**Hand-over after the visit to the orchard research group**

They need an orchard inspection rover: a four-wheeled, battery-driven vehicle that drives between rows of apple trees and carries two cameras to find disease in the crowns. Between surveys it carries fruit. Walking the rows takes their staff too long. They want five a year.

**Size and ground**
- At most 1.4 m long, 1.1 m wide and 1.1 m high, aerials included
- Turns round inside a 1.8 m circle, on grass or in a dry yard
- Clears 90 mm stones and roots
- At most 160 kg empty, for their trailer

**Work**
- 200 kg on a flat top that takes a standard 600 x 400 mm crate
- 1 m/s on the level; climbs and holds on 10 degrees of grass, fully loaded
- Three hours per charge at a 500 W average, from a 48 V supply to suit their chargers
- Driven by radio with a live picture; survey data go to a tablet

**Their cameras**
- Stereo camera, 175 x 30 x 33 mm, sealed
- Spectral module with a 13 mm lens barrel, sealed
- Both look forward, at least 0.65 m above ground

**Rough handling**
- 200 N forward push on the camera housing
- 500 N blow on a stop control
- 700 N upward pull on any handhold
- 1000 N sideways on the load surface
- 1000 N at each towing point; recovery is at walking pace, with dead electronics

**Safety and weather**
- A bystander can stop it by hand from either end
- One failed contact must not keep it driving
- Electronics to IP54; it works in rain and wet grass

The maker is a small metal fabrication workshop. It has no moulds or press dies, and one welder.

## Design

**What the orchard asks of the chassis**

I budget 120 kg empty, but the pieces add up to about 139 kg, so I size everything for about 340 kg laden, or 3.3 kN. That averages 0.83 kN a wheel on flat ground. On rough ground a rigid rover can stand on two diagonal wheels, with 1.66 kN on each. The tub then sees a twist of about 0.83 kN x 0.774 m = 640 N m.

Ten degrees of grass take 576 N for the slope and about 260 N for rolling, at 0.08 of the weight. Turning turns out to be the harder case.

**Turning inside 1.8 m**

Steered front wheels lose. With a 0.84 m wheelbase and 40 degrees of lock, the front wheel sweeps a radius of 0.84/sin 40 = 1.3 m, a 2.6 m circle. Skid steering turns on the spot, and the outline of 1263 x 942 mm sweeps 1.58 m. The price is torque, because every tyre scrubs.

I keep the wheelbase at 843 mm and the track at 774 mm, on 16 x 6.50-8 tyres. The share of tyre friction along the wheel is then 0.74.

**One motor a side, not four**

A motor in each wheel loses its share when that wheel hangs in the air. One motor with a chain to each axle sends the whole side's torque to the wheel that grips.

A 500 W motor gives 1.6 N m at 3000 rpm. Through 60:1 at 85% that is about 80 N m at the drive shaft, with 160 N m at peak. Sprockets of 14 and 28 teeth double it.
- Slope: 836 N x 0.21 m / (4 x 0.95) = 46 N m a shaft.
- Turn at friction 0.8: 2 x 0.74 x 0.8 x 829 N x 0.21 m / 1.9 = 108 N m.
- Turn at friction 1.1: 149 N m.

A loaded turn therefore exceeds the rated torque for a few seconds. Rolling drag at 0.08 would add 15 N m, so at friction 1.1 it may pass the peak too. Full torque lasts to 0.55 m/s. At 5500 rpm the rover reaches 1.0 m/s.

Two straight gearmotors end to end need 2 x 246 = 492 mm, and the space between the inner rails is 335 mm. Even widening to the full 1.1 m leaves about 1 mm. Right-angle gearboxes reach 140 mm in from each rail, so they fit, with the motors lying lengthwise.

**Chains without idlers**

Both runs of a chain pull in turn, so a sprung idler would be pushed aside. Instead each axle slides 8 mm in slots, which takes up 15.5 mm of chain, nearly one pitch. At peak torque one chain may pull 160/0.0357 = 4.5 kN. A 10B chain breaks at about 22 kN.

Each 30 mm C45 axle runs in two flanged bearing units 110 mm apart. The tyre's middle overhangs the outer one by 127 mm, so 1.66 kN bends the axle with 211 N m, or about 80 MPa from wheel load alone. Scrubbing and drive torque add to that, and the axle's fatigue strength still has to be worked out. The sprocket's clamping bush and the inner bearing may sit anywhere on the plain journal, so weld scatter doesn't load them.

**A tub that its cover completes**

With no suspension, the body takes the twist. An open tube frame would still need covers against wet grass. I use a welded steel tub: 3 mm side plates, 2.3 mm inner rails and a 1.5 mm folded floor. The bays between plates and rails hold the chains, and the middle holds the electrics. The floor is raised to 143 mm between the axles and drops to 112 mm under them.

A 1.9 mm aluminium cover, folded from one blank with its four hips welded and ground, is both deck and hatch. Six bolts hold it to the deck frame and two hold its tail to the rear tube, which closes the tub there. The rover must not be driven without the tail bolts.

The frame's three 30 mm square members span 340 mm between the rails. The whole payload on the middle of one gives 2000 N x 0.34 m / 4 = 170 N m, about 120 MPa. A bulkhead takes side load from the frame to the floor. Across its lowest row of three 80 mm windows about 95 mm of sheet remain, so 1000 N gives 7 MPa of mean shear.

The handles stand 416 mm apart inside, so the 400 mm crate sits between them. There are 648 mm of deck behind the mast's lead.

**Eyes above the load, radio inside the mast**

The mast stands at the front, clear of the crate. A metal column would screen the receiver's aerial, which I want inside, dry. A PVC box profile of 60 x 180 x 2 mm lets radio through. The 500 N blow on the stop button bends it with 144 N m above the foot, or 3.5 MPa.

Foot, head and camera plate have sockets, bosses and curved walls. At five a year they are printed in nylon. Where the stop button is struck, the head's wall is 5 mm.

**Shaping for a laser, a brake and one welder**

Flat and folded pieces are laser-cut. Notches with 0.1 mm of play locate plates and rails on the cross tubes, and a jig holds the tub for welding. Only the drive bearings' spigot holes need true alignment, and they are reamed after welding. The holes for the tail, bulkhead and tray bolts are oversized to take up the weldment's scatter. Axles, shafts and hubs are turned. Motors, bearings, chains, wheels and most electrical units are bought.

**Power, stops and leads**

A 48 V, 40 Ah battery holds 1920 Wh, or 3.8 hours at 500 W. The drivers are limited to 24 A each and the rest takes 6 A, which makes 54 A behind a 60 A fuse.

One stop button is on the mast's left side and one on a post at the tail. In the switch panel it would be only 285 mm high, too low to hit beside a moving rover, and 1.5 mm sheet would take the blow. The post is a channel of 2.3 mm steel, welded to that panel from its lower fold almost up to the rear end tube. Its open side faces forward, for the button's nut and lead. The cover's tail is notched round its foot, and above that the post stands 6 mm clear, so the cover lifts off past it.

The tail button faces up, so a 500 N blow on it bends the post with only 15 N m. From behind, 500 N at 650 mm puts about 90 MPa in the post and presses on the end tube with 500 N x 426/117 = 1.8 kN. That gives the tube about 140 MPa if the rails hold its ends firmly, but brings it to its yield point if they let them turn.

Two channels run through both buttons to two relays with their contacts in series. Either one drops the contactor, disables the drivers and sets the spring brakes.

A pulled handle frees the brakes for towing, and switches on the release levers then keep the drives dead. The motors generate 0.07 x 576 rad/s = 40 V at 1 m/s, under the battery's voltage. A self-powered chopper clamps the link at 56 V if a tow passes 1.4 m/s.

The battery's feed and the long thin leads run in clips along the rails. Nine leads from mast and nose form one 0.9 m loom, long enough to set the cover down clear of the front bay and unplug it.

**Building and opening it**

Weld, ream and coat the tub. Fit the outer bearings, lower the axle sprockets in and push the axles through from outside. The equipment tray, drive shafts, chains and guards follow, then the computer tray, the control box, the gearmotors, the battery and the deck frame. The cover goes on with its mast built up, tail bolts first. Hubs and wheels come last.

For chain setting, the outer bearing bolts are reached with the wheel off and the inner ones with the cover off.

**Check against the brief**

- Size: met, 1263 x 942 x 937 mm. Turning circle: 1.58 m swept, but a loaded turn in a dry yard may take 149 to 164 N m, against a peak of 160; to be tested, and above the peak it needs stronger gearmotors.
- Ground clearance: 107 mm under the lowest screw heads; to be tested laden, as the tyres flatten.
- Mass: about 139 kg estimated, over my own budget but under 160 kg; to be weighed.
- Payload: the crate fits and the members hold, at 120 of 235 MPa. The rails' folded tabs rely on the members bearing close to the bend, so a 200 kg proof load is to be tested.
- Speed: 1.0 m/s calculated, with no margin; to be tested. If flattened tyres cost speed, it needs faster gearmotors, as these may turn at 92 rpm at most.
- Slope: met, 46 of 80 N m. The brakes hold 2 x 60 x 2 = 240 N m a side, where the slope needs 60.
- Endurance and voltage: met at 48 V, with 3.8 hours from the full capacity and 3.1 from 80% of it.
- Radio, picture and data: provided by receiver, video transmitter and router; range to be tested.
- Cameras: met, lenses at 764 and 788 mm.
- Mast push and stop blow: the column is at 3.5 MPa, but the foot's screws pull about 0.8 kN each on inserts in nylon, and a blow from behind on the tail post may bring the rear end tube to its yield point; both to be tested, the tube with a thicker wall.
- Handhold: 350 N a screw, backed by 3 mm doublers; to be tested.
- Side load: 7 MPa of mean shear in the bulkhead; a push at the deck's tail also yaws the frame on the rails' tabs, which has to be worked out; to be tested with the frame. Towing eye: 16 MPa; the floor joint is to be tested.
- Recovery: shown only to 1.0 m/s, the gearmotors' limit of 92 rpm. Walking at 1.4 m/s turns them at 127, which their maker must allow.
- Stops: both buttons work in two channels, so with one failed contact the other channel still stops it; to be tested. The tail one reaches 620 + 39 = 659 mm above the ground, over the 0.6 m that it needs beside a moving rover, and its post stands 161 mm behind the deck, clear of the crate.
- IP54: not met yet, and to be tested. Control units are sealed or boxed, the battery's case is bought to IP65 and the fans to IP55, but the battery's bare poles, the contactor's bare studs, isolator, charge socket, fuses and bus bar have no rating and rely on the covered, drained tub. Its open drains let dust in, so each of these must be bought to IP54 or boxed to it; the room and the heat in the boxes have to be worked out.

Four weak spots remain. The drive shaft's small outer bearing has an estimated static safety of only about 1.2 when the outer chain takes the whole peak. On two diagonal wheels I estimate 166 MPa in the tub. In full sun the router on the mast's back may warm the PVC to an estimated 57 C, where it bears about 60. And a 500 N blow from behind on the tail post may bring the rear end tube to its yield point. All four are to be tested. First the end tube needs a 3 mm wall, for about 155 MPa with its ends free to turn, and the router needs spacers off the PVC. The bearing's life and the fatigue of the axles and the tub's welds have to be worked out.

The model that follows doesn't have the protection for poles, studs, isolator, charge socket, fuses and bus bar, the thicker tube or the spacers yet, and I won't release it for building until they are in.

design.py (build123d, millimetres) builds the pieces and their assembly, and ends with product, the parts list, where each made piece names the folder of its shop programs. Its other words: bodies: what moves as one, the first standing still; joins: how the copies of a body hold; joints: a tree, each at 0 in the pose drawn; holds_by: the pair that keeps a setting, or hand, or load; couples: gears, screws, belts and cables; followers: pushed along until they touch; rolls: how it runs on the floor; cables: drawn only; order: each copy with the way it comes from, and how far; show: about six seconds of the product at work; along: threaded on before the wire is fixed; carries: the load of its use; yearly: how many are made in a year; spec: the ratings, loads, sizes and flows of such a product; drives: what moves each axis; tools: tool points with their payload. Part 1 of 5:

FILE: design.py
"""Orchard inspection rover: four wheels, skid steering, camera mast.
Sizes count in the rover's own frame, x forward, y left, z up; STANCE turns it so that its nose faces -y."""

import math
from copy import deepcopy

from build123d import *


# ---- Wheels: 16 x 6.50-8
TYRE_R, TYRE_W, TYRE_WALL, LUGS = 210, 168, 6, 22
CARCASS_R, SHOULDER_R = 195, 201  # at the crown; at the outer tips of the lugs
LUG_W, RIB_W, RIB_SWEEP = 22, 17, 7  # the ribs lead the shoulder blocks by RIB_SWEEP degrees
RIM_R, RIM_W, RIM_T, BEAD_R, BEAD_W = 116, 160, 2, 101.5, 138
DISC_T, DISC_BACK, RIM_BORE = 4, 6, 88  # the rim's disc; its seat lies DISC_BACK inside the middle
STUD_CIRCLE = 110  # quad wheel pattern 4 x 110
WHEEL_Y, AXLE_Z = 387, TYRE_R

# ---- Chain drive, ISO 606 10B-1
PITCH, ROLLER, LINKS = 15.875, 10.16, 76
LINK_INSIDE, LINK_OUTSIDE, LINK_H, LINK_WAIST, LINK_T = 9.65, 13.28, 14.73, 11.8, 1.6
CHAIN_PIN, CHAIN_W, TOOTH_T = 5.08, 19.6, 9.1
DRIVE_TEETH, DRIVE_HUB, DRIVE_SPROCKET_L = 14, 52, 30
AXLE_TEETH, AXLE_HUB, AXLE_SPROCKET_L = 28, 90, 32
BUSH_D, BUSH_ANGLE, BUSH_SCREW, BUSH_SCREW_L, BUSH_SCREWS = 70, 4, 11, 22, 67  # taper bush 2012
OUTER_CHAIN_Y, INNER_CHAIN_Y = 229, 203
DRIVE_R, SPROCKET_R = (PITCH / 2 / math.sin(math.pi / n) for n in (DRIVE_TEETH, AXLE_TEETH))
CENTRES = 435.1  # what 76 new links span
TAKE_UP = 8  # both runs pull in turn, so neither has an idler: each axle slides out in slots, which takes up a link
DRIVE_RISE = 107
DRIVE_Z = AXLE_Z + DRIVE_RISE
AXLE_X = math.sqrt(CENTRES**2 - DRIVE_RISE**2)
CHAIN_FALL = math.degrees(math.asin(DRIVE_RISE / CENTRES))
CHAIN_SPREAD = math.degrees(math.asin((SPROCKET_R - DRIVE_R) / CENTRES))

# ---- Tub
PLATE_T, FLOOR_T, RAIL_T, BRACKET_T = 3.04, 1.52, 2.28, 7.94
PLATE_Y, PLATE_TOP, TUB_X = 281, 366, 551
PLATE_IN = PLATE_Y - PLATE_T
BELLY_Z, BELLY_X = 143, 216  # the raised middle of the floor
KEEL_Z, KEEL_X0, KEEL_X1 = 112, 346, 481  # the floor under the axles
CHIN_Z, LIP_Z = 222, 250
PANEL_W, SWITCH_Z, SWITCH_PITCH = 270, 285, 60  # the rear switch panel, which ends under the end tube
ISOLATOR_Y, STOP_Y, RELEASE_Y, CHARGE_Y = ((1.5 - k) * SWITCH_PITCH for k in range(4))
STOP_HOLE, CHARGE_HOLE = 22.5, 20.2  # 22 mm panel controls, GX20 socket
POST_W, POST_D, POST_NECK, POST_Z, POST_NECK_Z, POST_TOP = 44, 50, 10, 224, 341, 620  # the tail stop button's post; above POST_NECK_Z it stands POST_NECK behind the panel, clear of the shell
POST_X = TUB_X + (POST_D + POST_NECK) / 2  # the button's axis
SCALLOP_X0, SCALLOP_X1, SCALLOP_Z = 62, 296, 350  # the plate's top edge under the vents
HEX_FLATS, HEX_PITCH, HEX_X, HEX_Z = 52, 65, 149, 231
DRAIN_AT, LINER_SCREW_X, LINER_SCREW_Z = (47, 243), 302, 336
TUBE, TUBE_WALL, TUBE_R = 20, 1.5, 2.5
FLOOR_TUBE_X, END_TUBE_X = 204, TUB_X - FLOOR_T - TUBE / 2
FLOOR_TUBE_Z, END_TUBE_Z = BELLY_Z + FLOOR_T + TUBE / 2, PLATE_TOP - TUBE / 2
LEAD_GAP = 7  # the front end tube stands back from the nose, to let the range sensors' leads by
TUBE_STEP_X = END_TUBE_X - LEAD_GAP - TUBE / 2
RAIL_Y, RAIL_TOP, RAIL_EAVE, RAIL_TOP_X = 170, 417, 360, 404
RAIL_IN = RAIL_Y - RAIL_T
TAB_W, TAB_L, TAB_HOLE_Y = 44, 30, 187  # the rails' tabs under the deck frame
BRACKET, GEARBOX_BOLTS, GEARBOX_PILOT = 132, 100, 80
AXLE_HOLE, BUSH_HOLE = 45, 80  # in side plate and rail
FLOOR_DRAIN, BAY_YS = 8, [k * (RAIL_Y + PLATE_IN) / 2 for k in (-1, 0, 1)]
BULKHEAD_TOP, BULKHEAD_CORNER, BULKHEAD_BOLT_Y, LOOM_HOLE, LOOM_HOLE_Y = 416, 12, 110, 30, 140
WINDOW_D, WINDOW_PITCH, WINDOW_RISE, WINDOW_Z = 80, 105, 80, 260  # the bulkhead's lightening holes
TOW_FOOT, TOW_REACH, TOW_EYE, TOW_R = 90, 22, 20, 20
SHEET_R, RAIL_R = 1.6, 2.5  # inside bend radii
FIT = 0.1  # between laser-cut edges and what is welded to them

# ---- Shell
SHELL_T, SHELL_R = 1.9, 2.5
DECK_Z, DECK_X, DECK_Y = 423, 400, 255
NOSE_X, NOSE_Z, SKIRT_Y, SKIRT_Z, LIP_EDGE_Z = 555, 219, 291, 346, 364
SHOULDER_ANGLE = 55
EAVE_DROP = (SKIRT_Y - DECK_Y) * math.tan(math.radians(SHOULDER_ANGLE))
SLOPE_ANGLE = math.degrees(math.atan(EAVE_DROP / (NOSE_X - DECK_X)))
HIP_INSET, HIP_RELIEF = 1.2, 3  # the facets' inner edges lie 0.3 apart at a hip, and leave a V for its weld
SKIRT_X0, SKIRT_X1, SKIRT_RAMP = 60, 303, 24
VENTS, VENT_W, VENT_PITCH, VENT_X, VENT_Z, VENT_RISE, VENT_LEAN = 8, 11, 30, 82, 358, 38, 29
BOLT_X, BOLT_Y = 360, 242
HANDLE_Y, HANDLE_PITCH, HANDLE_L, HANDLE_H = 215, 160, 184, 48
SONAR_Y, SONAR_Z, SONAR_D, SONAR_L, SONAR_SCREWS = 232, 330, 22, 20, 17
HOLDER_D, HOLDER_L, HOLDER_FLANGE, HOLDER_HOLE = 28, 32, 35, 9
AERIAL_X, AERIAL_LEAN = 444, 20  # the mushroom aerial leans forward from its socket
SMA, SMA_PITCH = 6.35, 0.706  # 1/4-36 UNS
GROMMET_HOLE = 12
ARCH_W, ARCH_Z = 240, 330  # opening for the rear switches
UNDER_DECK = DECK_Z - SHELL_T

# ---- Deck frame, liners and guards
MEMBER, MEMBER_WALL, MEMBER_R, MEMBER_X = 30, 1.5, 3, 290
DECK_TUBE_L = 780
RIVET_NUT_HOLE, RIVET_NUT_HEAD_T, FOAM_T = 11, 1.5, 2
FRAME_TOP = UNDER_DECK - RIVET_NUT_HEAD_T
TAIL_BOLT_Y, TAIL_TUBE_X = 200, NOSE_X - SHELL_T - RIVET_NUT_HEAD_T - TUBE / 2  # the shell's tail seats on two rivet nuts in the rear end tube
TAB_Z = FRAME_TOP - MEMBER
DOUBLER_Z, DOUBLER_Y, DOUBLER_X0, DOUBLER_X1, EAR_W, EAR_Y = UNDER_DECK - PLATE_T, 252, 308, 392, 40, 202
DECK_TUBE_TOP = DOUBLER_Z - RIVET_NUT_HEAD_T
BULKHEAD_X, BULKHEAD_BOLT_Z = MEMBER_X + MEMBER / 2 + RIVET_NUT_HEAD_T, FRAME_TOP - MEMBER / 2
LINER_T, LINER_X, LINER_Z0, LINER_KNEE, LINER_ROOF, LINER_GAP_X, LINER_GAP_Z = 0.91, 312, 192, 372, 38, 53, 232
GUARD_T, GUARD_L, GUARD_W, GUARD_FLANGE, GUARD_FLANGE_L = 1.21, 484, 85, 24, 340
GUARD_X, GUARD_Z, GUARD_FALL, GUARD_SCREWS, GUARD_SCREW_DROP = 262, 338, 10, 280, 14
CLINCH_HOLE = {3: 4.2, 4: 5.4, 5: 6.4, 6: 8.7}
CLEAR = {3: 3.4, 4: 4.5, 5: 5.5, 6: 6.6, 8: 9, 10: 11, 12: 13}
COARSE = {6: 7, 8: 10}  # clearance holes that take up a weldment's scatter

# ---- Axles and hubs
UNIT_SIDE, UNIT_BOLTS, UNIT_FLANGE, UNIT_HUB, UNIT_HEIGHT = 108, 83, 14, 80, 31  # UCF206
UNIT_MIDDLE, UNIT_SEAT, UNIT_RING, UNIT_RING_L, UNIT_SHORT, UNIT_OUTER_L = 18, 62, 39.7, 38.1, 15.9, 19
JOURNAL, COLLAR, PLAY = 30, 36, 0.02
AXLE_Y0, COLLAR_Y0, COLLAR_Y1, HUB_Y0 = 125, PLATE_IN - (UNIT_MIDDLE - UNIT_SHORT), 292, 340
TAPER, TAPER_Y0 = 1 / 10, HUB_Y0 - 2  # the hub's seat
HUB_FACE_Y = WHEEL_Y - DISC_BACK
HUB_Y1 = HUB_FACE_Y + 7.5
AXLE_Y1 = HUB_Y1 - 2
HUB_BOSS, HUB_FLANGE, HUB_FLANGE_T, HUB_PILOT, STUD_HOLE = 54, 138, 12, RIM_BORE - 0.2, 12
STAR_TEETH, STAR_D, STAR_GAP_CIRCLE, STAR_GAP, STAR_THREAD = 12, 78, 72, 10.6, 19.5
END_WASHER_D, END_WASHER_T, HUB_ROOT = 38, 6, 4
AXLE_LEAD, SHAFT_LEAD, HUB_LEAD, BORE_LEAD, END_WASHER_LEAD = 0.5, 0.5, 0.8, 0.5, 1  # chamfers
AXLE_CENTRE, END_CENTRE = 12.6, 5  # 60 degree centres
KEY_W, KEY_H, KEY_SINK, KEY_RISE = 8, 7, 4, 3.3  # DIN 6885 A
DRIVE_KEY, HUB_KEY, AXLE_KEY, GEARBOX_KEY = 36, 40, 63, 80
AXLE_KEY_Y, HUB_KEY_Y = 204, (HUB_Y0 + AXLE_Y1) / 2
COVER, COVER_R, SEAL_HOLE, SEAL_W = 112, 14, 39, 6  # seal and nut plates; V-ring VA-35 as fitted
WELD_NUT_HOLE, NIPPLE_NOTCH = 12.5, (9, 50)  # DIN 929 M10

# ---- Drive shafts and gearmotors
SHAFT_D, SHAFT_COLLAR, SHAFT_STEP, SHAFT_STEP_L, SHAFT_Y0, SHAFT_FLOAT = 30, 36, 19.5, 3, 124, 2
BEARING_BORE, BEARING_D, BEARING_W = 15, 35, 11  # 6202-2RS, with C4 clearance since both rings are tight
BEARING_SEAT, BEARING_JOURNAL = BEARING_D - 0.02, BEARING_BORE + 0.01  # N7, m5
GROOVE_D, GROOVE_W, GROOVE_LAND = 14.3, 1.1, 1.4  # DIN 471 15 x 1
HOUSING_D, HOUSING_L, HOUSING_LIP, HOUSING_WALL, HOUSING_HOLE, HOUSING_BOLTS, SPIGOT_HOLE = 62, 17, 5.5, 2, 29, 48, 19
BEARING_Y = PLATE_IN - HOUSING_LIP - BEARING_W
GROOVE_Y = BEARING_Y + BEARING_W
SHAFT_COLLAR_Y0, SHAFT_COLLAR_Y1 = INNER_CHAIN_Y + TOOTH_T / 2, OUTER_CHAIN_Y - TOOTH_T / 2
GEARBOX_KEY_Y, DRIVE_KEY_Y = SHAFT_COLLAR_Y0 - (GEARBOX_KEY - KEY_W) / 2, SHAFT_COLLAR_Y1 + (DRIVE_KEY - KEY_W) / 2  # their round ends lie in the collar
GEARBOX_FLANGE, GEARBOX_FLANGE_T, GEARBOX_D, GEARBOX_L, BEVEL_BOX = 120, 10, 90, 54, 86
OUTPUT_D, OUTPUT_L, OUTPUT_PROUD, CARRIER_D, CARRIER_T = 45, 56, 7.5, 54, 3
MOTOR_FRAME, ADAPTER_L, MOTOR_L, BRAKE_D, BRAKE_L, ENCODER_D, ENCODER_L = 80, 20, 115, 76, 35, 56, 22
MOTOR_IN = GEARBOX_L + BEVEL_BOX / 2  # from the flange to the motor's axis
MOTOR_X0 = -BEVEL_BOX / 2 - ADAPTER_L
BRAKE_X0 = MOTOR_X0 - MOTOR_L
ENCODER_X0 = BRAKE_X0 - BRAKE_L
LEVER_X, BRAKE_SOCKET_X, ANCHOR_X = BRAKE_X0 - 10, BRAKE_X0 - 25, BRAKE_X0 - 31
LEVER_ARM, LEVER_SWING, RELEASE_STROKE, RELEASE_DEEP, RELEASE_WIRES = 66, 12, 14, 45, 10  # the brakes' hand release
SENSE_CASE, SENSE_RISE, PLUNGER_D, PLUNGER_L, PLUNGER_TRAVEL = (24, 12, 18), 11, 4, 14, 3  # the switch that watches each release lever
LEVER_ROD, SENSE_Z = 6, DRIVE_Z + MOTOR_FRAME / 2

# ---- Mast
MAST_X, MAST_D, MAST_W, MAST_R = 346, 66, 186, 7
SLEEVE_WALL, BOND, SOCKET_RIB = 2.2, 0.8, 0.6  # a bed of polyurethane glue takes up the scatter of print and profile
COLUMN_D, COLUMN_W, COLUMN_WALL = MAST_D - 2 * (SLEEVE_WALL + BOND), MAST_W - 2 * (SLEEVE_WALL + BOND), 2
GASKET_SET, FOOT_TOP, FOOT_FLOOR = 1.4, 492, 14
FOOT_Z = DECK_Z + GASKET_SET
FOOT_SCREWS, FOOT_BOSS, MAST_HOLE = (44, 130), 12, 35
PIPE_BORE, PIPE_Z, BUNG_L, BUNG_RIM, BUNG_CIRCLE = 29, DOUBLER_Z - 1, 12, 2, 16  # the foot's pipe passes a plug beside five leads
MAST_LEADS = {"mast stop": (0, 4), "spectral": (60, 4.5), "network": (120, 4), "router": (180, 4), "aerial": (-120, 2.5), "stereo": (-60, 4.5)}  # degrees round the pipe, diameter
SEAM_W, SEAM_DEEP = 0.8, 0.4
LEDGE, FOOT_LEDGE_L, FOOT_LEDGE_Z, HEAD_LEDGE_L = 2, 34, 456, 44  # the small ribs on the sides of foot and head
SLEEVE_Z, COLUMN_TOP, HEAD_Z, HEAD_H, HEAD_CROWN, HEAD_X1, HEAD_WALL = 711, 738, 751, 64, 3, 424, 2.5
FACE_X, FACE_T, SILL_X = 419, 3, 383
FACE_COVER_T, FACE_GASKET_T, FACE_PLAY, FACE_SQUEEZE = 1.21, 3, 0.3, 0.8
PLATE_FRONT_X = FACE_X - FACE_COVER_T - FACE_GASKET_T
CAMERA_W, CAMERA_H, CAMERA_D, CAMERA_Z, BASELINE, CAMERA_SCREWS = 175, 30, 33, 788, 120, 40
CAMERA_X = FACE_X + 5  # its glass stands proud of the face
LENS_Y, LENS_Z, LENS_D, LENS_SCREWS = 56, 763.5, 13, 24
FACE_SCREW_X, FACE_SCREW_Y = 400, 79
ROUTER_W, ROUTER_T, ROUTER_Z0, ROUTER_Z1, ROUTER_SCREW_Y, ROUTER_SCREW_Z = 180, 32, 658, 758, 42, 745
ROUTER_PORT_X, ROUTER_PORTS = -13, {"network": 25, "router": -25}  # Ethernet and supply sockets in its underside
M8_SOCKET_D, M8_PLUG_D, M8_PLUG_L = 12, 10, 32  # IEC 61076-2-114 D for Ethernet, -104 A for the supply; the plugs pass the column's holes
DIMPLE_DEEP, BREATHER_D, BREATHER_H, DRIP_LOOP = 0.6, 10, 4, 30
ANTENNA_X, ANTENNA_PITCH, ANTENNA_L, ANTENNA_LEAN = 287, 42, 180, 7
NETWORK_AT, SUPPLY_AT, LEAD_D = (55, 600), (-45, 510), 4  # where the router's leads leave the column
MAST_STOP_X, MAST_STOP_Z, STOP_WALL = 348, 780, 5  # the stop button on the head's left side, clear of the load
STRIP, STRIP_Z = (15, 3, 80), 640  # the radio receiver's aerial in the column
MAST_BACK = MAST_X - MAST_D / 2

# ---- Trays and electrics
TRAY_T, TRAY_X0, TRAY_X1, TRAY_Y, TRAY_RIM, TRAY_BOLT_Y = 1.9, -362, 301, 153, 20, 138
TRAY_Z = FLOOR_TUBE_Z + TUBE / 2 + RIVET_NUT_HEAD_T + TRAY_T
BATTERY_X, BATTERY_L, BATTERY_W, BATTERY_H, PAD_T, PAD_SET = 175, 200, 250, 175, 4, 3
BATTERY_Z = TRAY_Z + PAD_SET
LID_Z = BATTERY_Z + BATTERY_H
STRAP_XS, STRAP_W, STRAP_SCREW_Y, STRAP_FOOT_Y, STRAP_GAP = (128, 245), 25, 139, 147, 0.5
CHOCK_L, CHOCK_H, CHOCK_FOOT, CHOCK_SCREW_X, CHOCK_SCREW_Y = 160, 30, 24, 15, 60
GRIP_X, GRIP_L, GRIP_H, POLE_FOOT, POLE_H = 168, 118, 40, 12, 26  # the battery's handles and poles
FUSE_BAR_T, FUSE_REACH, FUSE_H = 3, 30, 30
PLUS_AT, MINUS_AT, CHARGE_AT = (208, 100), (95, -16), (95, -50)  # the battery's poles
DRIVER_AT, DRIVER, DRIVER_SCREWS = (-287, 82), (140, 90, 44), (128, 70)
DRIVER_PORTS = {"phases": 26, "sensors": 6, "bus in": -8, "bus out": -20, "plus": -34, "minus": -48}
CONTACTOR_X, CONTACTOR, CONTACTOR_SCREWS, CONTACTOR_STUDS = -318, (52, 52, 62), 68, 28
BAR_X, BAR_SCREWS, BAR_STUDS = -212, 96, (-32, -16, 0, 16, 32)
CHOPPER_AT, CHOPPER, CHOPPER_SCREWS, CHOPPER_PORTS = (-135, -88), (96, 60, 36), 110, 36
FUSE_BLOCK_AT, FUSE_BLOCK, FUSE_BLOCK_SCREWS = (-105, 0), (50, 84, 26), 66
CONVERTER, CONVERTER_SCREWS, CONVERTER_PORTS = (64, 60, 30), 78, 36
CONVERTER_ATS = ((-5, 90), (-5, 0), (-5, -90))  # 19, 12 and 5 V
SHELF_X, SHELF_L, SHELF_W, SHELF_RIM = 404, 184, 248, 12  # the computer tray
MOUNT_D, MOUNT_H, MOUNT_THREAD, MOUNT_X, MOUNT_GRID = 25, 30, 6, 418, (96, 220)
SHELF_Z = KEEL_Z + FLOOR_T + MOUNT_H + TRAY_T
COMPUTER_AT, COMPUTER, COMPUTER_SCREWS = (404, 0), (170, 136, 60), (140, 150)
MODULE, MODULE_SCREWS, INERTIAL_AT, VIDEO_AT = (24, 26, 16), 36, (MOUNT_X, 101), (338, 101)
RECEIVER, RECEIVER_SCREWS, RECEIVER_AT = (56, 34, 20), 68, (MOUNT_X, -101)
BOARD, BOARD_SCREWS, BOARD_R, PLUG_H = (160, 86, 1.6), (150, 76), 3, 7
BOX_X, BOX, BOX_R, BOX_WALL, BOX_FLOOR = -425, (174, 100), 8, 4, 3  # the control board's box lies across the tail
BOX_FOOT, BOX_FEET, BOX_BOSS, BOARD_LIFT, LID_LIFT, LID_SCREWS = 10, (140, 70), 10, 10, 40, (140, 112)
BOX_Z = KEEL_Z + FLOOR_T + BOX_FOOT
COUPLING, COUPLING_SCREWS, COUPLING_Z, COUPLING_PITCH = (90, 36, 30), 102, 340, 22  # where the shell's four slow leads plug in
COUPLING_PORTS = {name: (k - 1.5) * COUPLING_PITCH for k, name in enumerate(("mast stop", "left sensor", "router", "right sensor"))}
M12_PLUG_D, M12_PLUG_L = 15, 38
LOOM_CLIP_X, LOOM_CLIP_Z = 420, 336  # on the right rail
FAN_X, FAN_Z, FAN, FAN_T, FAN_SCREWS, FAN_BORE, FAN_HUB, FILTER_T = 356, 373, 80, 25, 71.5, 76.4, 35, 9
CLIP_XS, CLIP_D, CLIP_W, CLIP_T, CLIP_REACH, TRUNK_Z = (90, 240), 16, 12, 1.4, 16, 244
TRUNK_Y = RAIL_IN - CLIP_D / 2 - CLIP_T
FEED_D, FEED_REACH, FEED_Z = 7, 12, 384  # the lead from main fuse to isolator, and its clips
FEED_Y = RAIL_IN - FEED_D / 2 - CLIP_T
PLUG_PITCH, PLUG_ROW = 21, 29
BOARD_PLUGS = {name: ((k - 3) * PLUG_PITCH, y) for y, row in (
    (-PLUG_ROW, ("12 V", "right brake", "contactor", "tail stop", "drivers", "mast stop", "rear fan")),
    (PLUG_ROW, ("front fan", "left brake", "5 V", "video", "computer", "shell", "receiver"))) for k, name in enumerate(row)}

LOW, HIGH = (Align.CENTER, Align.CENTER, Align.MIN), (Align.CENTER, Align.CENTER, Align.MAX)
SIDES = (1, -1)
HEXAGON = {4: 7, 6: 10, 8: 13, 10: 16}  # across flats


# ================================================================ Sheet-metal features
def polar(radius, degrees):
    return Vector(radius, 0).rotate(Axis.Z, degrees)


def both(points):
    """A half outline, followed by its mirror image in x."""
    return [*points, *[(-x, *rest) for x, *rest in reversed(points)]]


def grid(size, centre=(0, 0)):
    return [(centre[0] + i * size[0] / 2, centre[1] + j * size[1] / 2) for i in SIDES for j in SIDES]


def pair(centre, span):
    return [(centre[0] + way * span / 2, centre[1]) for way in SIDES]


def outline(points):
    """A face inside the corners (x, y) or (x, y, radius)."""
    area = sum(a[0] * b[1] - a[1] * b[0] for a, b in zip(points, [*points[1:], points[0]]))
    face = Face(Wire.make_polygon([p[:2] for p in (points if area > 0 else points[::-1])]))
    for x, y, *radius in points:
        if radius:
            face = face.fillet_2d(radius[0], [face.vertices().sort_by_distance((x, y, 0))[0]])
    return face


def folded(points, t, r):
    """The section of a sheet that lies to the left of a line of corners, bent to the inside radius r."""
    line = [Vector(p) for p in points]
    ways = [(b - a).normalized() for a, b in zip(line, line[1:])]
    near, far = [], []
    for corner, before, after in zip(line, [ways[0], *ways], [*ways, ways[-1]]):
        turn = before.cross(after).Z
        across = corner + (before + after).rotate(Axis.Z, 90) * t / (1 + before.dot(after))
        radii = ((), ()) if abs(turn) < 1e-6 else ((r + t,), (r,)) if turn > 0 else ((r,), (r + t,))
        near.append((corner.X, corner.Y, *radii[0]))
        far.append((across.X, across.Y, *radii[1]))
    return outline(near + far[::-1])


def setback(angle):
    """From the shell's sharp outer corner to where its bend begins."""
    return (SHELL_R + SHELL_T) * math.tan(math.radians(angle / 2))


def past_bend(edge, angle):
    """The plane of the shell's inner face after a bend down from the plane edge, whose y runs toward the bend."""
    return Plane(edge.location * Pos(0, 0, -SHELL_R) * Rot(-angle, 0, 0) * Pos(0, 0, SHELL_R))


def bend(edge, angle, length):
    section = Face.make_rect(length, SHELL_T, Plane(edge.from_local_coords((0, 0, SHELL_T / 2)), edge.x_dir, edge.y_dir))
    return Solid.revolve(section, angle, Axis(edge.from_local_coords((0, 0, -SHELL_R)), -edge.x_dir))


def hip_panel(edge, angle, run, top, bottom):
    """A facet of the shell between two hips, top and bottom long on each side, with the bend above and the bend below it.
    Gives the solid, the planes at the facet's lower edge and below the eave, and the half length there."""
    slant = run / math.cos(math.radians(angle))
    spread = (bottom - top) / slant
    inset = HIP_INSET * math.hypot(1, spread)
    flat = slant - setback(angle) - setback(90 - angle)
    upper, lower = top + setback(angle) * spread - inset, bottom - setback(90 - angle) * spread - inset
    neck = top - HIP_RELIEF - 1
    facet = past_bend(edge, angle)
    eave = Plane(facet.location * Pos(0, flat))
    with BuildPart() as panel:
        with BuildSketch(facet):
            add(outline(both([(neck, 0), (upper + HIP_RELIEF * spread, HIP_RELIEF), (lower, flat)])))
        extrude(amount=SHELL_T)
        add([bend(edge, angle, 2 * neck), bend(eave, 90 - angle, 2 * lower)])
    return panel.part, eave, past_bend(eave, 90 - angle), lower


def vent_slot(eave, skirt, low):
    """One leaning slot that runs from the shoulder through the bend and ends low down the skirt."""
    angle, lean = 90 - SHOULDER_ANGLE, math.tan(math.radians(VENT_LEAN))
    allowance = math.radians(angle) * (SHELL_R + 0.43 * SHELL_T)
    wide, deep = VENT_W * math.hypot(1, lean), SHELL_T + 1
    high, shift = VENT_RISE - low - allowance, (low + allowance) * lean
    with BuildPart() as slot:
        for plane, end, start, keep in ((skirt, (0, low), (low * lean, 0), Align.MIN), (eave, (shift + high * lean, -high), (shift, 0), Align.MAX)):
            with BuildSketch(plane.offset(-0.5)):
                middle = Vector(start) * 2 - Vector(end)
                SlotCenterPoint(start, middle, VENT_W)
                Rectangle(10 * VENT_RISE, 2 * VENT_RISE, align=(Align.CENTER, keep), mode=Mode.INTERSECT)
            extrude(amount=deep)
        ends = [Wire.make_rect(wide, deep, Plane(p.from_local_coords((x, 0, SHELL_T / 2)), p.x_dir, p.y_dir)) for p, x in ((eave, shift), (skirt, low * lean))]
        add(Solid.make_loft(ends, ruled=True))
    return slot.part


# ================================================================ Shell and mast
SLOPE_Z = DECK_Z - (AERIAL_X - DECK_X) * math.tan(math.radians(SLOPE_ANGLE))
AERIAL_SEAT = Location((AERIAL_X, 0, SLOPE_Z), (0, SLOPE_ANGLE, 0))
DECK_BOLTS = [(x, side * BOLT_Y) for side in SIDES for x in (-BOLT_X, 0, BOLT_X)]
HANDLE_SCREWS = grid((HANDLE_PITCH, 2 * HANDLE_Y))


def make_shell():
    """The lift-off cover, one folded blank: deck, shoulders with vented skirts, and sloping ends with their panels.
    Bolted to the deck frame and to the rear end tube, it closes the tub against the twist of uneven ground."""
    deck_x, deck_y = DECK_X - setback(SLOPE_ANGLE), DECK_Y - setback(SHOULDER_ANGLE)
    shoulder, eave, skirt, skirt_x = hip_panel(Plane((0, deck_y, UNDER_DECK)), SHOULDER_ANGLE, SKIRT_Y - DECK_Y, DECK_X, NOSE_X)
    slope, _, nose, nose_y = hip_panel(Plane((deck_x, 0, UNDER_DECK), (0, -1, 0), (0, 0, 1)), SLOPE_ANGLE, NOSE_X - DECK_X, DECK_Y, SKIRT_Y)
    lip, hem = skirt.origin.Z - LIP_EDGE_Z, skirt.origin.Z - SKIRT_Z
    with BuildPart() as side:
        add(shoulder)
        with BuildSketch(skirt):
            add(outline(both([(SKIRT_X0 - SKIRT_RAMP, lip, 20), (SKIRT_X0, hem, 20), (SKIRT_X1, hem, 15), (SKIRT_X1 + SKIRT_RAMP, lip, 15), (skirt_x, lip), (skirt_x, 0)])))
        extrude(amount=SHELL_T)
        with Locations([(way * (VENT_X + k * VENT_PITCH), 0) for way in SIDES for k in range(VENTS)]):
            add(vent_slot(eave, skirt, skirt.origin.Z - VENT_Z), mode=Mode.SUBTRACT)
    with BuildPart() as end:
        add(slope)
        with BuildSketch(nose):
            add(outline(both([(nose_y, 0), (nose_y, nose.origin.Z - NOSE_Z, 3)])))
        extrude(amount=SHELL_T)
    with BuildPart() as shell:
        with BuildSketch(Plane.XY.offset(UNDER_DECK)):
            add(outline(both([(DECK_X - HIP_RELIEF - 1, -deck_y), (deck_x, HIP_RELIEF + 1 - DECK_Y), (deck_x, DECK_Y - HIP_RELIEF - 1), (DECK_X - HIP_RELIEF - 1, deck_y)])))
            for places, d in ((DECK_BOLTS, COARSE[8]), (HANDLE_SCREWS, CLEAR[6]), (grid(FOOT_SCREWS, (MAST_X, 0)), CLEAR[6]), ([(MAST_X, 0)], MAST_HOLE)):
                with Locations(places):
                    Circle(d / 2, mode=Mode.SUBTRACT)
        extrude(amount=SHELL_T)
        add([side.part, side.part.mirror(Plane.XZ), end.part, end.part.mirror(Plane.YZ)])
        with Locations(AERIAL_SEAT):
            Cylinder(CLEAR[6] / 2, 4 * SHELL_T, mode=Mode.SUBTRACT)
        with BuildSketch(Plane.YZ.offset(NOSE_X)):
            with Locations([(side_ * SONAR_Y, SONAR_Z) for side_ in SIDES]):
                Circle(HOLDER_HOLE / 2)
                with GridLocations(SONAR_SCREWS, 0, 2, 1):
                    Circle(CLEAR[3] / 2)
        extrude(amount=-SHELL_T, mode=Mode.SUBTRACT)
        with BuildSketch(Plane.YZ.offset(-NOSE_X)):  # the arch over the rear switches, and the tail bolts' holes
            add(outline(both([(ARCH_W / 2, NOSE_Z), (ARCH_W / 2, ARCH_Z, 20)])))
            with Locations((STOP_Y, ARCH_Z)):  # a notch round the stop post's foot
                RectangleRounded(POST_W + 16, 2 * (POST_NECK_Z + 3 - ARCH_Z), 6)
            with Locations(pair((0, END_TUBE_Z), 2 * TAIL_BOLT_Y)):
                Circle(COARSE[8] / 2)
        extrude(amount=SHELL_T, mode=Mode.SUBTRACT)
    return shell.part


HIP = Vector(NOSE_X - DECK_X, SKIRT_Y - DECK_Y, -EAVE_DROP)
SHOULDER_NORMAL, SLOPE_NORMAL = Vector(0, 0, 1).rotate(Axis.X, -SHOULDER_ANGLE), Vector(0, 0, 1).rotate(Axis.Y, SLOPE_ANGLE)
HIP_HALF, HIP_SEAM_L = SHOULDER_NORMAL.get_angle(SLOPE_NORMAL) / 2, round(HIP.length) - 2
HIP_EDGE = polar(HIP_INSET, -HIP_HALF)
HIP_ROOT = HIP_EDGE + polar(SHELL_T, -90 - HIP_HALF)
HIP_SECTION = [(0, 0), (-HIP_EDGE.X, HIP_EDGE.Y), (-HIP_ROOT.X, HIP_ROOT.Y), (HIP_ROOT.X, HIP_ROOT.Y), (HIP_EDGE.X, HIP_EDGE.Y)]


def make_hip_seam():
    """The filler strip that is laid in a hip's V, TIG welded and ground flush. It lies along z, with its ridge toward +y."""
    # The weld also fills the bend relief at the hip's top, which is drawn open
    with BuildPart() as seam:
        with BuildSketch():
            add(outline(HIP_SECTION))
        extrude(amount=HIP_SEAM_L)
    return seam.part


def socket():
    """The room for the column and its glue in the mast's foot and head."""
    return RectangleRounded(COLUMN_D + 2 * BOND, COLUMN_W + 2 * BOND, MAST_R - SLEEVE_WALL, mode=Mode.PRIVATE)


def socket_ribs(floor, mouth):
    """Tapered ribs that centre the column in its glue, and crush where it is large."""
    sunk = 1 - SOCKET_RIB
    x, y = COLUMN_D / 2 + BOND + sunk, COLUMN_W / 2 + BOND + sunk
    with BuildPart() as ribs:
        with Locations([Location((*p, floor), (180 * (mouth < floor), 0, 0)) for p in [*grid((2 * x, 0.8 * COLUMN_W)), (0, y), (0, -y)]]):
            Cone(1, sunk / 2, abs(mouth - floor) - 1, align=LOW)
    return ribs.part


def ledges(length, z):
    """A small rib on each narrow side of the mast."""
    with BuildPart() as ribs:
        with BuildSketch(Plane.XY.offset(z)):
            with GridLocations(0, MAST_W, 1, 2):
                SlotOverall(length, 2 * LEDGE)
        extrude(amount=LEDGE)
    return ribs.part


def make_mast_foot():
    with BuildPart() as foot:
        with BuildSketch():
            RectangleRounded(MAST_D, MAST_W, MAST_R)
        extrude(amount=FOOT_TOP - FOOT_Z)
        with BuildSketch(Plane.XY.offset(FOOT_FLOOR)):
            add(socket())
        extrude(amount=FOOT_TOP, mode=Mode.SUBTRACT)
        chamfer(foot.faces().sort_by(Axis.Z)[-1].inner_wires()[0].edges(), 0.6)
        add(socket_ribs(FOOT_FLOOR, FOOT_TOP - FOOT_Z))
        with Locations([(x, y, -GASKET_SET) for x, y in grid(FOOT_SCREWS)]):  # bosses stop the gasket's squeeze and take M6 inserts
            Cylinder(FOOT_BOSS / 2, GASKET_SET, align=LOW)
            Cylinder(3.5, FOOT_FLOOR - 1, align=LOW, mode=Mode.SUBTRACT)
        add(ledges(FOOT_LEDGE_L, FOOT_LEDGE_Z - FOOT_Z))
        with Locations((-MAST_D / 2, 0, FOOT_LEDGE_Z - FOOT_Z)):
            Box(2 * LEDGE, MAST_W - 2 * MAST_R - 2, LEDGE, align=LOW)
        with Locations((0, 0, FOOT_FLOOR + 10)):  # the pipe centres the foot, guards the leads and dams water
            Cylinder(MAST_HOLE / 2 - 0.3, FOOT_FLOOR + 10 + FOOT_Z - PIPE_Z, align=HIGH)
            Cylinder(PIPE_BORE / 2, FOOT_TOP, align=HIGH, mode=Mode.SUBTRACT)
        chamfer(foot.edges().group_by(Axis.Z)[0], 0.6)
        with Locations(Location((-MAST_D / 2, 0, FOOT_FLOOR), (0, 90, 0))):  # weep hole
            Cylinder(2, 10, align=LOW, mode=Mode.SUBTRACT)
    return foot.part


COLUMN_HOLES = [(NETWORK_AT, GROMMET_HOLE), (SUPPLY_AT, GROMMET_HOLE)]


def make_mast_column():
    with BuildPart() as column:
        with BuildSketch():
            RectangleRounded(COLUMN_D, COLUMN_W, MAST_R - SLEEVE_WALL - BOND)
            RectangleRounded(COLUMN_D - 2 * COLUMN_WALL, COLUMN_W - 2 * COLUMN_WALL, MAST_R - SLEEVE_WALL - BOND - COLUMN_WALL, mode=Mode.SUBTRACT)
        extrude(amount=COLUMN_TOP - FOOT_Z - FOOT_FLOOR)
        for (y, z), d in COLUMN_HOLES:
            with Locations(Location((-COLUMN_D / 2, y, z - FOOT_Z - FOOT_FLOOR), (0, 90, 0))):
                Cylinder(d / 2, 4 * COLUMN_WALL, mode=Mode.SUBTRACT)
    return column.part


def head_front(inset):
    """The head's outline from the front, with its crowned top, inset all round; its underside is at 0."""
    half, top = MAST_W / 2 - inset, HEAD_H - inset
    with BuildSketch() as front:
        with BuildLine():
            Polyline((-half, top), (-half, inset), (half, inset), (half, top))
            ThreePointArc((half, top), (0, top + HEAD_CROWN), (-half, top))
        make_face()
        fillet(front.vertices().group_by(Axis.Y)[-1], MAST_R - inset)
    return front.sketch


def hood(inset):
    """The head above its sleeve: the front outline, swept back and down in a quarter round."""
    with BuildPart() as body:
        with BuildSketch(Plane.YZ.offset(-MAST_D / 2)):
            add(head_front(inset))
        extrude(amount=HEAD_X1 - MAST_BACK)
        with BuildSketch(Plane.XZ):
            with Locations((HEAD_H + HEAD_CROWN - MAST_D / 2 + 1, 0)):
                Circle(HEAD_H + HEAD_CROWN + 1 - inset)
                Rectangle(2 * MAST_D, 4 * HEAD_H, align=(Align.MIN, Align.CENTER))
        extrude(amount=MAST_W, both=True, mode=Mode.INTERSECT)
        with BuildSketch():
            with Locations((MAST_D, 0)):
                RectangleRounded(3 * MAST_D - 2 * inset, MAST_W + 1 - 2 * inset, MAST_R + 1 - inset)
        extrude(amount=2 * HEAD_H, mode=Mode.INTERSECT)
    return body.part


def head_seams():
    """The seams where the head's quarter round meets its sleeve and its hood."""
    with BuildPart() as seams:
        with BuildSketch(Plane.YZ.offset(MAST_D / 2 + 3)):
            add(head_front(-1))
            add(head_front(SEAM_DEEP), mode=Mode.SUBTRACT)
        extrude(amount=SEAM_W)
        with BuildSketch(Plane.XY.offset(-SEAM_W)):
            RectangleRounded(MAST_D + 2, MAST_W + 2, MAST_R + 1)
            RectangleRounded(MAST_D - 2 * SEAM_DEEP, MAST_W - 2 * SEAM_DEEP, MAST_R - SEAM_DEEP, mode=Mode.SUBTRACT)
        extrude(amount=-SEAM_W)
    return seams.part


def stop_pad():
    """Doubles the head's left wall, from floor to roof, where the stop button is struck."""
    with BuildPart() as pad:
        add(hood(HEAD_WALL / 2))
        with Locations((SILL_X - MAST_X - 3, MAST_W / 2 - STOP_WALL)):
            Box(2 * MAST_D, STOP_WALL, 2 * HEAD_H, align=(Align.MAX, Align.MIN, Align.MIN), mode=Mode.INTERSECT)
    return pad.part


def make_mast_head():
    """Its origin is on the mast's axis, level with the underside of the overhang."""
    with BuildPart() as head:
        with BuildSketch():
            RectangleRounded(MAST_D, MAST_W, MAST_R)
        extrude(amount=SLEEVE_Z - HEAD_Z)
        add(hood(0))
        add(ledges(HEAD_LEDGE_L, 0))
        add(hood(HEAD_WALL), mode=Mode.SUBTRACT)
        add(stop_pad())
        with Locations(Location((MAST_STOP_X - MAST_X, MAST_W / 2, MAST_STOP_Z - HEAD_Z), (90, 0, 0))):
            Cylinder(STOP_HOLE / 2, STOP_WALL, align=LOW, mode=Mode.SUBTRACT)
        with BuildSketch(Plane.XY.offset(COLUMN_TOP - HEAD_Z)):
            add(socket())
        extrude(amount=SLEEVE_Z - COLUMN_TOP, mode=Mode.SUBTRACT)
        chamfer(head.faces().sort_by(Axis.Z)[0].inner_wires()[0].edges(), 0.6)
        add(socket_ribs(COLUMN_TOP - HEAD_Z, SLEEVE_Z - HEAD_Z))
        add(head_seams(), mode=Mode.SUBTRACT)
        with BuildSketch(Plane.XY.offset(COLUMN_TOP - HEAD_Z)):  # the throat, whose rim stops the column
            RectangleRounded(COLUMN_D - 2 * COLUMN_WALL, COLUMN_W - 2 * COLUMN_WALL, MAST_R)
        extrude(amount=HEAD_Z - COLUMN_TOP + HEAD_WALL, mode=Mode.SUBTRACT)
        with BuildSketch(Plane.YZ.offset(-MAST_D / 2)):  # blind bosses for the router's inserts
            with Locations([(side * ROUTER_SCREW_Y, ROUTER_SCREW_Z - HEAD_Z) for side in SIDES]):
                Circle(5.5)
        extrude(amount=14)
        with Locations([Location((-MAST_D / 2, side * ROUTER_SCREW_Y, ROUTER_SCREW_Z - HEAD_Z), (0, 90, 0)) for side in SIDES]):
            Cylinder(2.5, 12, align=LOW, mode=Mode.SUBTRACT)
        with Locations([(FACE_SCREW_X - MAST_X, side * FACE_SCREW_Y) for side in SIDES]):
            Cylinder(CLEAR[4] / 2, HEAD_WALL, align=LOW, mode=Mode.SUBTRACT)
    return head.part


def head_face(play):
    """What fills the head's mouth round both cameras, with that play on every edge."""
    with BuildSketch() as face:
        add(head_front(HEAD_WALL + play))
        with Locations((0, CAMERA_Z - HEAD_Z)):
            SlotOverall(CAMERA_W + 2 * play, CAMERA_H + 2 * play, mode=Mode.SUBTRACT)
        with Locations((LENS_Y, LENS_Z - HEAD_Z)):
            Circle(LENS_D / 2 + play, mode=Mode.SUBTRACT)
    return face.sketch


def make_face_gasket():
    """Closed-cell EPDM, self-adhesive on both faces, between camera plate and face cover. It is drawn free:
    its three edges press on the head's wall, the stereo camera and the lens, and it comes out with the plate."""
    with BuildPart() as gasket:
        with BuildSketch():
            add(head_face(-FACE_SQUEEZE))
        extrude(amount=FACE_GASKET_T)
    return gasket.part


def make_face_cover():
    """The head's face. It keeps the gasket flat, and the sun off it."""
    with BuildPart() as cover:
        with BuildSketch():
            add(head_face(FACE_PLAY))
        extrude(amount=FACE_COVER_T)
    return cover.part


def make_camera_plate():
    """The wall behind the face gasket, with a sill that carries both cameras. Its origin is the head's."""
    face, back, sill = PLATE_FRONT_X - MAST_X, SILL_X - MAST_X, CAMERA_Z - CAMERA_H / 2 - HEAD_Z
    middle = CAMERA_X - MAST_X - CAMERA_D / 2
    with BuildPart() as plate:
        with BuildSketch(Plane.YZ.offset(face)):
            add(head_face(FACE_PLAY))
        extrude(amount=-FACE_T)
        with BuildSketch(Plane.XY.offset(HEAD_WALL)):
            add(outline([(back, -FACE_SCREW_Y - 8, 3), (face - FACE_T, -FACE_SCREW_Y - 8), (face - FACE_T, FACE_SCREW_Y + 8), (back, FACE_SCREW_Y + 8, 3)]))
        extrude(amount=sill - HEAD_WALL)
        with Locations((back, -15, HEAD_WALL)):  # the sill is hollow between its screws
            Box(2 * (face - FACE_T - back), 104, 2 * (sill - HEAD_WALL - 4), mode=Mode.SUBTRACT)
        with BuildSketch(Plane.YZ.offset(back)):
            with Locations((LENS_Y, LENS_Z - HEAD_Z)):
                Circle(LENS_D / 2 + FACE_PLAY)
        extrude(amount=face - back, mode=Mode.SUBTRACT)
        with Locations([Location((back, LENS_Y + side * LENS_SCREWS / 2, LENS_Z - HEAD_Z), (0, 90, 0)) for side in SIDES]):
            Cylinder(2, 8, align=LOW, mode=Mode.SUBTRACT)
        with Locations([(FACE_SCREW_X - MAST_X, side * FACE_SCREW_Y, HEAD_WALL) for side in SIDES]):
            Cylinder(2.5, 11, align=LOW, mode=Mode.SUBTRACT)
        with Locations([(middle, side * CAMERA_SCREWS / 2, sill) for side in SIDES]):
            Cylinder(CLEAR[3] / 2, 4, align=HIGH, mode=Mode.SUBTRACT)
    return plate.part

def make_sensor_holder():
    with BuildPart() as holder:
        Cylinder(HOLDER_FLANGE / 2, 2, align=LOW)
        Cylinder(HOLDER_D / 2, HOLDER_L, align=LOW)
        fillet(holder.edges().filter_by_position(Axis.Z, 2, 2).sort_by(SortBy.RADIUS)[0], 2)
        with Locations((0, 0, HOLDER_L)):
            Cylinder(SONAR_D / 2 + 0.1, SONAR_L - 1, align=HIGH, mode=Mode.SUBTRACT)
        chamfer(holder.edges().group_by(Axis.Z)[-1], 0.5)
        Cylinder(HOLDER_HOLE / 2 - 0.25, SHELL_T + 1, align=HIGH)  # the spigot centres it and guards the lead
        Cylinder(2.75, 2 * HOLDER_L, mode=Mode.SUBTRACT)
        with GridLocations(SONAR_SCREWS, 0, 2, 1):  # for M3 inserts
            Cylinder(2, 8, align=LOW, mode=Mode.SUBTRACT)
    return holder.part


def make_mast_doubler():
    """Bonded under the deck and clamped by both front deck bolts, it takes a push on the mast into the frame."""
    with BuildPart() as plate:
        with BuildSketch():
            with Locations(((DOUBLER_X0 + DOUBLER_X1) / 2, 0)):
                RectangleRounded(DOUBLER_X1 - DOUBLER_X0, 2 * DOUBLER_Y, 4)
            for places, d in (([(MAST_X, 0)], MAST_HOLE), (grid(FOOT_SCREWS, (MAST_X, 0)), CLEAR[6]), ([(BOLT_X, side * BOLT_Y) for side in SIDES], COARSE[8])):
                with Locations(places):
                    Circle(d / 2, mode=Mode.SUBTRACT)
        extrude(amount=PLATE_T)
    return plate.part


def make_side_doubler():
    """Bonded under the deck's edge and clamped by two deck bolts. Its ears back the handle's screws."""
    inner, tail, nose = BOLT_Y - TUBE / 2 + 1, -DECK_TUBE_L / 2, DOUBLER_X0 - 1
    ears = both([(HANDLE_PITCH / 2 + EAR_W / 2 + 20, inner, 10), (HANDLE_PITCH / 2 + EAR_W / 2, EAR_Y, 8), (HANDLE_PITCH / 2 - EAR_W / 2, EAR_Y, 8), (MEMBER / 2 + 6, inner, 10)])
    with BuildPart() as strip:
        with BuildSketch():
            add(outline([(tail, DOUBLER_Y, 4), (nose, DOUBLER_Y, 4), (nose, inner, 4), *ears, (tail, inner, 4)]))
            for places, d in (([(0, BOLT_Y), (-BOLT_X, BOLT_Y)], CLEAR[8]), ([(way * HANDLE_PITCH / 2, HANDLE_Y) for way in SIDES], CLEAR[6])):
                with Locations(places):
                    Circle(d / 2, mode=Mode.SUBTRACT)
        extrude(amount=PLATE_T)
    return strip.part


def make_mast_gasket():
    with BuildPart() as gasket:
        with BuildSketch():
            RectangleRounded(MAST_D - 1, MAST_W - 1, MAST_R)
            Circle(MAST_HOLE / 2, mode=Mode.SUBTRACT)
            with Locations(grid(FOOT_SCREWS)):
                Circle((FOOT_BOSS + 1) / 2, mode=Mode.SUBTRACT)
        extrude(amount=FOAM_T)
    return gasket.part


# ================================================================ Tub. Upright plates are drawn with y as the height above the ground
UNIT_GRID = grid((UNIT_BOLTS, UNIT_BOLTS))
AXLE_SLOTS = [(way * (AXLE_X + TAKE_UP / 2), AXLE_Z) for way in SIDES]
HOUSING_HOLES = [(p.X, DRIVE_Z + p.Y) for p in (polar(HOUSING_BOLTS / 2, 90 * k) for k in range(4))]
GEARBOX_HOLES = grid((GEARBOX_BOLTS, GEARBOX_BOLTS), (0, DRIVE_Z))
LINER_HOLES = [(way * LINER_SCREW_X, LINER_SCREW_Z) for way in SIDES]
GUARD_HOLES = [(way * (GUARD_X + p.X), GUARD_Z + p.Y) for way in SIDES for p in (Vector(k * GUARD_SCREWS / 2, -GUARD_SCREW_DROP).rotate(Axis.Z, -GUARD_FALL) for k in SIDES)]
FAN_HOLES = grid((FAN_SCREWS, FAN_SCREWS), (-FAN_X, FAN_Z))
CLIP_HOLES = [(way * x, TRUNK_Z - CLIP_REACH) for way in SIDES for x in CLIP_XS]
FEED_HOLES = [(x, FEED_Z + FEED_REACH) for x in CLIP_XS]
LOOM_CLIP_HOLES = [(LOOM_CLIP_X, LOOM_CLIP_Z - CLIP_REACH)]
MEMBER_XS = (-MEMBER_X, 0, MEMBER_X)


def axle_slots(d):
    """For both axles of a side, and the four bolts of each bearing."""
    with BuildSketch() as slots:
        with Locations(AXLE_SLOTS):
            SlotCenterToCenter(TAKE_UP, d)
            with Locations(UNIT_GRID):
                SlotCenterToCenter(TAKE_UP, CLEAR[10])
    return slots.sketch


def make_side_plate():
    notch = TUBE / 2 + FIT
    row = HEX_PITCH * math.cos(math.radians(30))
    with BuildPart() as plate:
        with BuildSketch():
            add(outline(both([
                (FLOOR_TUBE_X - notch, BELLY_Z), (FLOOR_TUBE_X - notch, FLOOR_TUBE_Z + TUBE / 2), (FLOOR_TUBE_X + notch, FLOOR_TUBE_Z + TUBE / 2), (FLOOR_TUBE_X + notch, BELLY_Z),
                (BELLY_X, BELLY_Z), (KEEL_X0, KEEL_Z), (KEEL_X1, KEEL_Z, 3), (TUB_X, CHIN_Z, 3), (TUB_X, PLATE_TOP - TUBE, 1), (TUBE_STEP_X - FIT, PLATE_TOP - TUBE), (TUBE_STEP_X - FIT, PLATE_TOP, 1),
                (SCALLOP_X1 + 16, PLATE_TOP, 5), (SCALLOP_X1, SCALLOP_Z, 5), (SCALLOP_X0, SCALLOP_Z, 5), (SCALLOP_X0 - 16, PLATE_TOP, 5)])))
            lower = [(HEX_X + k * HEX_PITCH, HEX_Z) for k in (-1, 0, 1)]
            upper = [(HEX_X + k * HEX_PITCH / 2, HEX_Z + row) for k in SIDES]
            with Locations(both(lower + upper)):
                RegularPolygon(HEX_FLATS / 2, 6, major_radius=False, rotation=30, mode=Mode.SUBTRACT)
            add(axle_slots(AXLE_HOLE), mode=Mode.SUBTRACT)
            for places, d in (([(0, DRIVE_Z)], SPIGOT_HOLE), (HOUSING_HOLES, COARSE[6]), (LINER_HOLES, CLEAR[4]), ([DRAIN_AT], 4)):
                with Locations(places):
                    Circle(d / 2, mode=Mode.SUBTRACT)
        extrude(amount=PLATE_T)
    return plate.part


def make_floor():
    """Belly, keels and undercut ends in one strip. Its rear lip rises as the switch panel."""
    half = [(BELLY_X, BELLY_Z), (KEEL_X0, KEEL_Z), (KEEL_X1, KEEL_Z), (TUB_X, CHIN_Z), (TUB_X, LIP_Z)]
    with BuildPart() as floor:
        with BuildSketch(Plane.XZ):
            add(folded([(-x, z) for x, z in half[::-1]] + half, FLOOR_T, SHEET_R))
        extrude(amount=PLATE_IN, both=True)
        with BuildSketch(Plane.YZ.offset(-TUB_X)):
            add(outline(both([(PANEL_W / 2, LIP_Z), (PANEL_W / 2, PLATE_TOP - TUBE, 8)])))
            for y, d in ((ISOLATOR_Y, STOP_HOLE), (STOP_Y, GROMMET_HOLE), (RELEASE_Y, STOP_HOLE), (CHARGE_Y, CHARGE_HOLE)):
                with Locations((y, SWITCH_Z)):
                    Circle(d / 2, mode=Mode.SUBTRACT)
        extrude(amount=FLOOR_T)
        with BuildSketch(Plane.XY.offset(KEEL_Z)):  # screws of rubber mounts and board box, and a drain at each end of each bay
            drains = [(way * MOUNT_X, y) for way in SIDES for y in BAY_YS]
            for places, d in ((grid(MOUNT_GRID, (MOUNT_X, 0)), CLEAR[6]), (grid(BOX_FEET[::-1], (BOX_X, 0)), CLEAR[4]), (drains, FLOOR_DRAIN)):
                with Locations(places):
                    Circle(d / 2)
        extrude(amount=FLOOR_T, mode=Mode.SUBTRACT)
        with BuildSketch(Plane.XY.offset(BELLY_Z)):  # and one in each bay between the floor tubes
            with Locations([(0, y) for y in BAY_YS]):
                Circle(FLOOR_DRAIN / 2)
        extrude(amount=FLOOR_T, mode=Mode.SUBTRACT)
    return floor.part


def make_inner_rail():
    """The wall between chain bay and electrics: it carries the inner bearings, the gearmotor, a fan and the deck frame.
    It follows the floor up both undercut ends, which carry its load across to the side plates."""
    notch, keel, belly = TUBE / 2 + FIT, KEEL_Z + FLOOR_T, BELLY_Z + FLOOR_T
    lean = math.tan(math.atan((BELLY_Z - KEEL_Z) / (KEEL_X0 - BELLY_X)) / 2) * FLOOR_T
    chin, end = math.atan((CHIN_Z - KEEL_Z) / (TUB_X - KEEL_X1)), TUB_X - FLOOR_T - FIT
    root = TAB_Z - RAIL_T - RAIL_R - 6
    with BuildPart() as rail:
        with BuildSketch():
            add(outline(both([
                (FLOOR_TUBE_X - notch, belly), (FLOOR_TUBE_X - notch, belly + TUBE + FIT), (FLOOR_TUBE_X + notch, belly + TUBE + FIT), (FLOOR_TUBE_X + notch, belly + 2),
                (BELLY_X + lean + 4, belly), (KEEL_X0 + lean, keel + FIT), (KEEL_X1 - FLOOR_T * math.tan(chin / 2) - FIT, keel, 4),
                (end, CHIN_Z + FLOOR_T * math.tan(math.pi / 4 - chin / 2), 4), (end, PLATE_TOP - TUBE, 1), (TUBE_STEP_X - FIT, PLATE_TOP - TUBE),
                (TUBE_STEP_X - FIT, RAIL_EAVE, 5), (RAIL_TOP_X, RAIL_TOP, 5)])))
            with Locations([(x, root) for x in MEMBER_XS]):
                Rectangle(TAB_W + 6, RAIL_TOP, align=(Align.CENTER, Align.MIN), mode=Mode.SUBTRACT)
            add(axle_slots(BUSH_HOLE), mode=Mode.SUBTRACT)
            for places, d in (([(0, DRIVE_Z)], GEARBOX_PILOT + 2), (GEARBOX_HOLES, CLEAR[8]),
                              ([(-FAN_X, FAN_Z)], FAN_BORE), (FAN_HOLES, CLEAR[4]), (GUARD_HOLES, CLEAR[5]), (CLIP_HOLES + FEED_HOLES + LOOM_CLIP_HOLES, CLINCH_HOLE[5])):
                with Locations(places):
                    Circle(d / 2, mode=Mode.SUBTRACT)
        extrude(amount=RAIL_T)
        with BuildSketch([Plane((x, 0, 0), (0, 1, 0), (1, 0, 0)) for x in MEMBER_XS]):
            add(folded([(root, 0), (TAB_Z, 0), (TAB_Z, RAIL_T + TAB_L)], RAIL_T, RAIL_R))
        extrude(amount=TAB_W / 2, both=True)
        with Locations([Location((x, TAB_Z, TAB_HOLE_Y - RAIL_IN), (90, 0, 0)) for x in MEMBER_XS]):
            Cylinder(CLINCH_HOLE[6] / 2, RAIL_T, align=LOW, mode=Mode.SUBTRACT)
    return rail.part


def make_bulkhead():
    """Welded to floor and rails and bolted to the front member, it takes the deck's side load down in shear.
    The rails, stiff along their length, keep the deck from yawing about it."""
    fall = (BELLY_Z - KEEL_Z) / (KEEL_X0 - BELLY_X)
    half, foot = RAIL_IN - FIT, BELLY_Z - (BULKHEAD_X - BELLY_X) * fall + FLOOR_T * math.hypot(1, fall)
    windows = [(k * WINDOW_PITCH / 2, WINDOW_Z + row * WINDOW_RISE) for row, ks in ((-1, (-2, 0, 2)), (0, (-1, 1)), (1, (-2, 2))) for k in ks]
    with BuildPart() as plate:
        with BuildSketch():  # water passes its lower corners
            add(outline(both([(half - BULKHEAD_CORNER, foot), (half, foot + BULKHEAD_CORNER), (half, TAB_Z - MEMBER / 2, 3), (BULKHEAD_BOLT_Y + 20, BULKHEAD_TOP, 8)])))
            for places, d in ((windows, WINDOW_D), (pair((0, TRUNK_Z), 2 * LOOM_HOLE_Y), LOOM_HOLE), (pair((0, BULKHEAD_BOLT_Z), 2 * BULKHEAD_BOLT_Y), COARSE[8]), (pair((0, COUPLING_Z), COUPLING_SCREWS), CLINCH_HOLE[4])):
                with Locations(places):
                    Circle(d / 2, mode=Mode.SUBTRACT)
        extrude(amount=FLOOR_T)
    return plate.part


def make_tow_lug():
    """Its foot lies along x, on the rear undercut, in line with a rail."""
    with BuildPart() as lug:
        with BuildSketch():
            add(outline([(TOW_FOOT / 2, 0), (TOW_FOOT / 2, 4, 3), (0, TOW_REACH + 1.5 * TOW_R, TOW_R), (-TOW_FOOT / 2, 4, 3), (-TOW_FOOT / 2, 0)]))
            with Locations((0, TOW_REACH)):
                Circle(TOW_EYE / 2, mode=Mode.SUBTRACT)
        extrude(amount=PLATE_T)
    return lug.part


def make_stop_post():
    """A channel that carries the tail stop button. Its open side is welded to the switch panel at x = 0; z counts from the ground."""
    with BuildPart() as post:
        with BuildSketch(Plane.XY.offset(POST_Z)):
            add(folded([(0, POST_W / 2), (-POST_D, POST_W / 2), (-POST_D, -POST_W / 2), (0, -POST_W / 2)], RAIL_T, RAIL_R))
        extrude(amount=POST_TOP - PLATE_T - POST_Z)
        with Locations((0, 0, POST_NECK_Z)):  # the shell lifts off past it
            Box(2 * POST_NECK, 2 * POST_W, POST_TOP, align=LOW, mode=Mode.SUBTRACT)
    return post.part


def make_stop_plate():
    """Welded onto the stop post's top. The button's nut is reached from the post's open side."""
    with BuildPart() as plate:
        with BuildSketch():
            RectangleRounded(POST_D - POST_NECK, POST_W, 4)
            Circle(STOP_HOLE / 2, mode=Mode.SUBTRACT)
        extrude(amount=PLATE_T)
    return plate.part


def make_motor_bracket():
    with BuildPart() as bracket:
        with BuildSketch():
            RectangleRounded(BRACKET, BRACKET - 8, 12)
            Circle(GEARBOX_PILOT / 2, mode=Mode.SUBTRACT)
            with GridLocations(GEARBOX_BOLTS, GEARBOX_BOLTS, 2, 2):
                Circle(4, mode=Mode.SUBTRACT)  # M8
        extrude(amount=BRACKET_T)
        chamfer(bracket.edges().filter_by(GeomType.CIRCLE).filter_by(lambda e: e.radius > BRACKET / 4).sort_by(Axis.Z)[0], BORE_LEAD)
    return bracket.part


def square_tube(size, wall, radius, length, top=(), bottom=(), front=()):
    """A tube along x, with holes (x, d) in its walls at +z, -z and -y."""
    with BuildPart() as tube:
        with BuildSketch(Plane.YZ):
            RectangleRounded(size, size, radius)
            RectangleRounded(size - 2 * wall, size - 2 * wall, radius - wall, mode=Mode.SUBTRACT)
        extrude(amount=length / 2, both=True)
        for holes, turn in ((top, 0), (bottom, 180), (front, 90)):
            for x, d in holes:
                with Locations(Location((x, 0, 0), (turn, 0, 0))):
                    Cylinder(d / 2, size, align=LOW, mode=Mode.SUBTRACT)
    return tube.part


FLOOR_TUBE_HOLES = [(side * TRAY_BOLT_Y, RIVET_NUT_HOLE) for side in SIDES]
END_TUBE_HOLES = [(side * TAIL_BOLT_Y, RIVET_NUT_HOLE) for side in SIDES]  # both are drilled alike; the rear one takes the rivet nuts
DECK_TUBE_HOLES, DECK_TUBE_OUTLETS = ([(x, d) for x in (-BOLT_X, 0, BOLT_X)] for d in (RIVET_NUT_HOLE, COARSE[8]))
MEMBER_L = 2 * BOLT_Y - TUBE
MEMBER_KEY_HOLES, MEMBER_SCREW_HOLES = ([(side * TAB_HOLE_Y, d) for side in SIDES] for d in (14, 8))
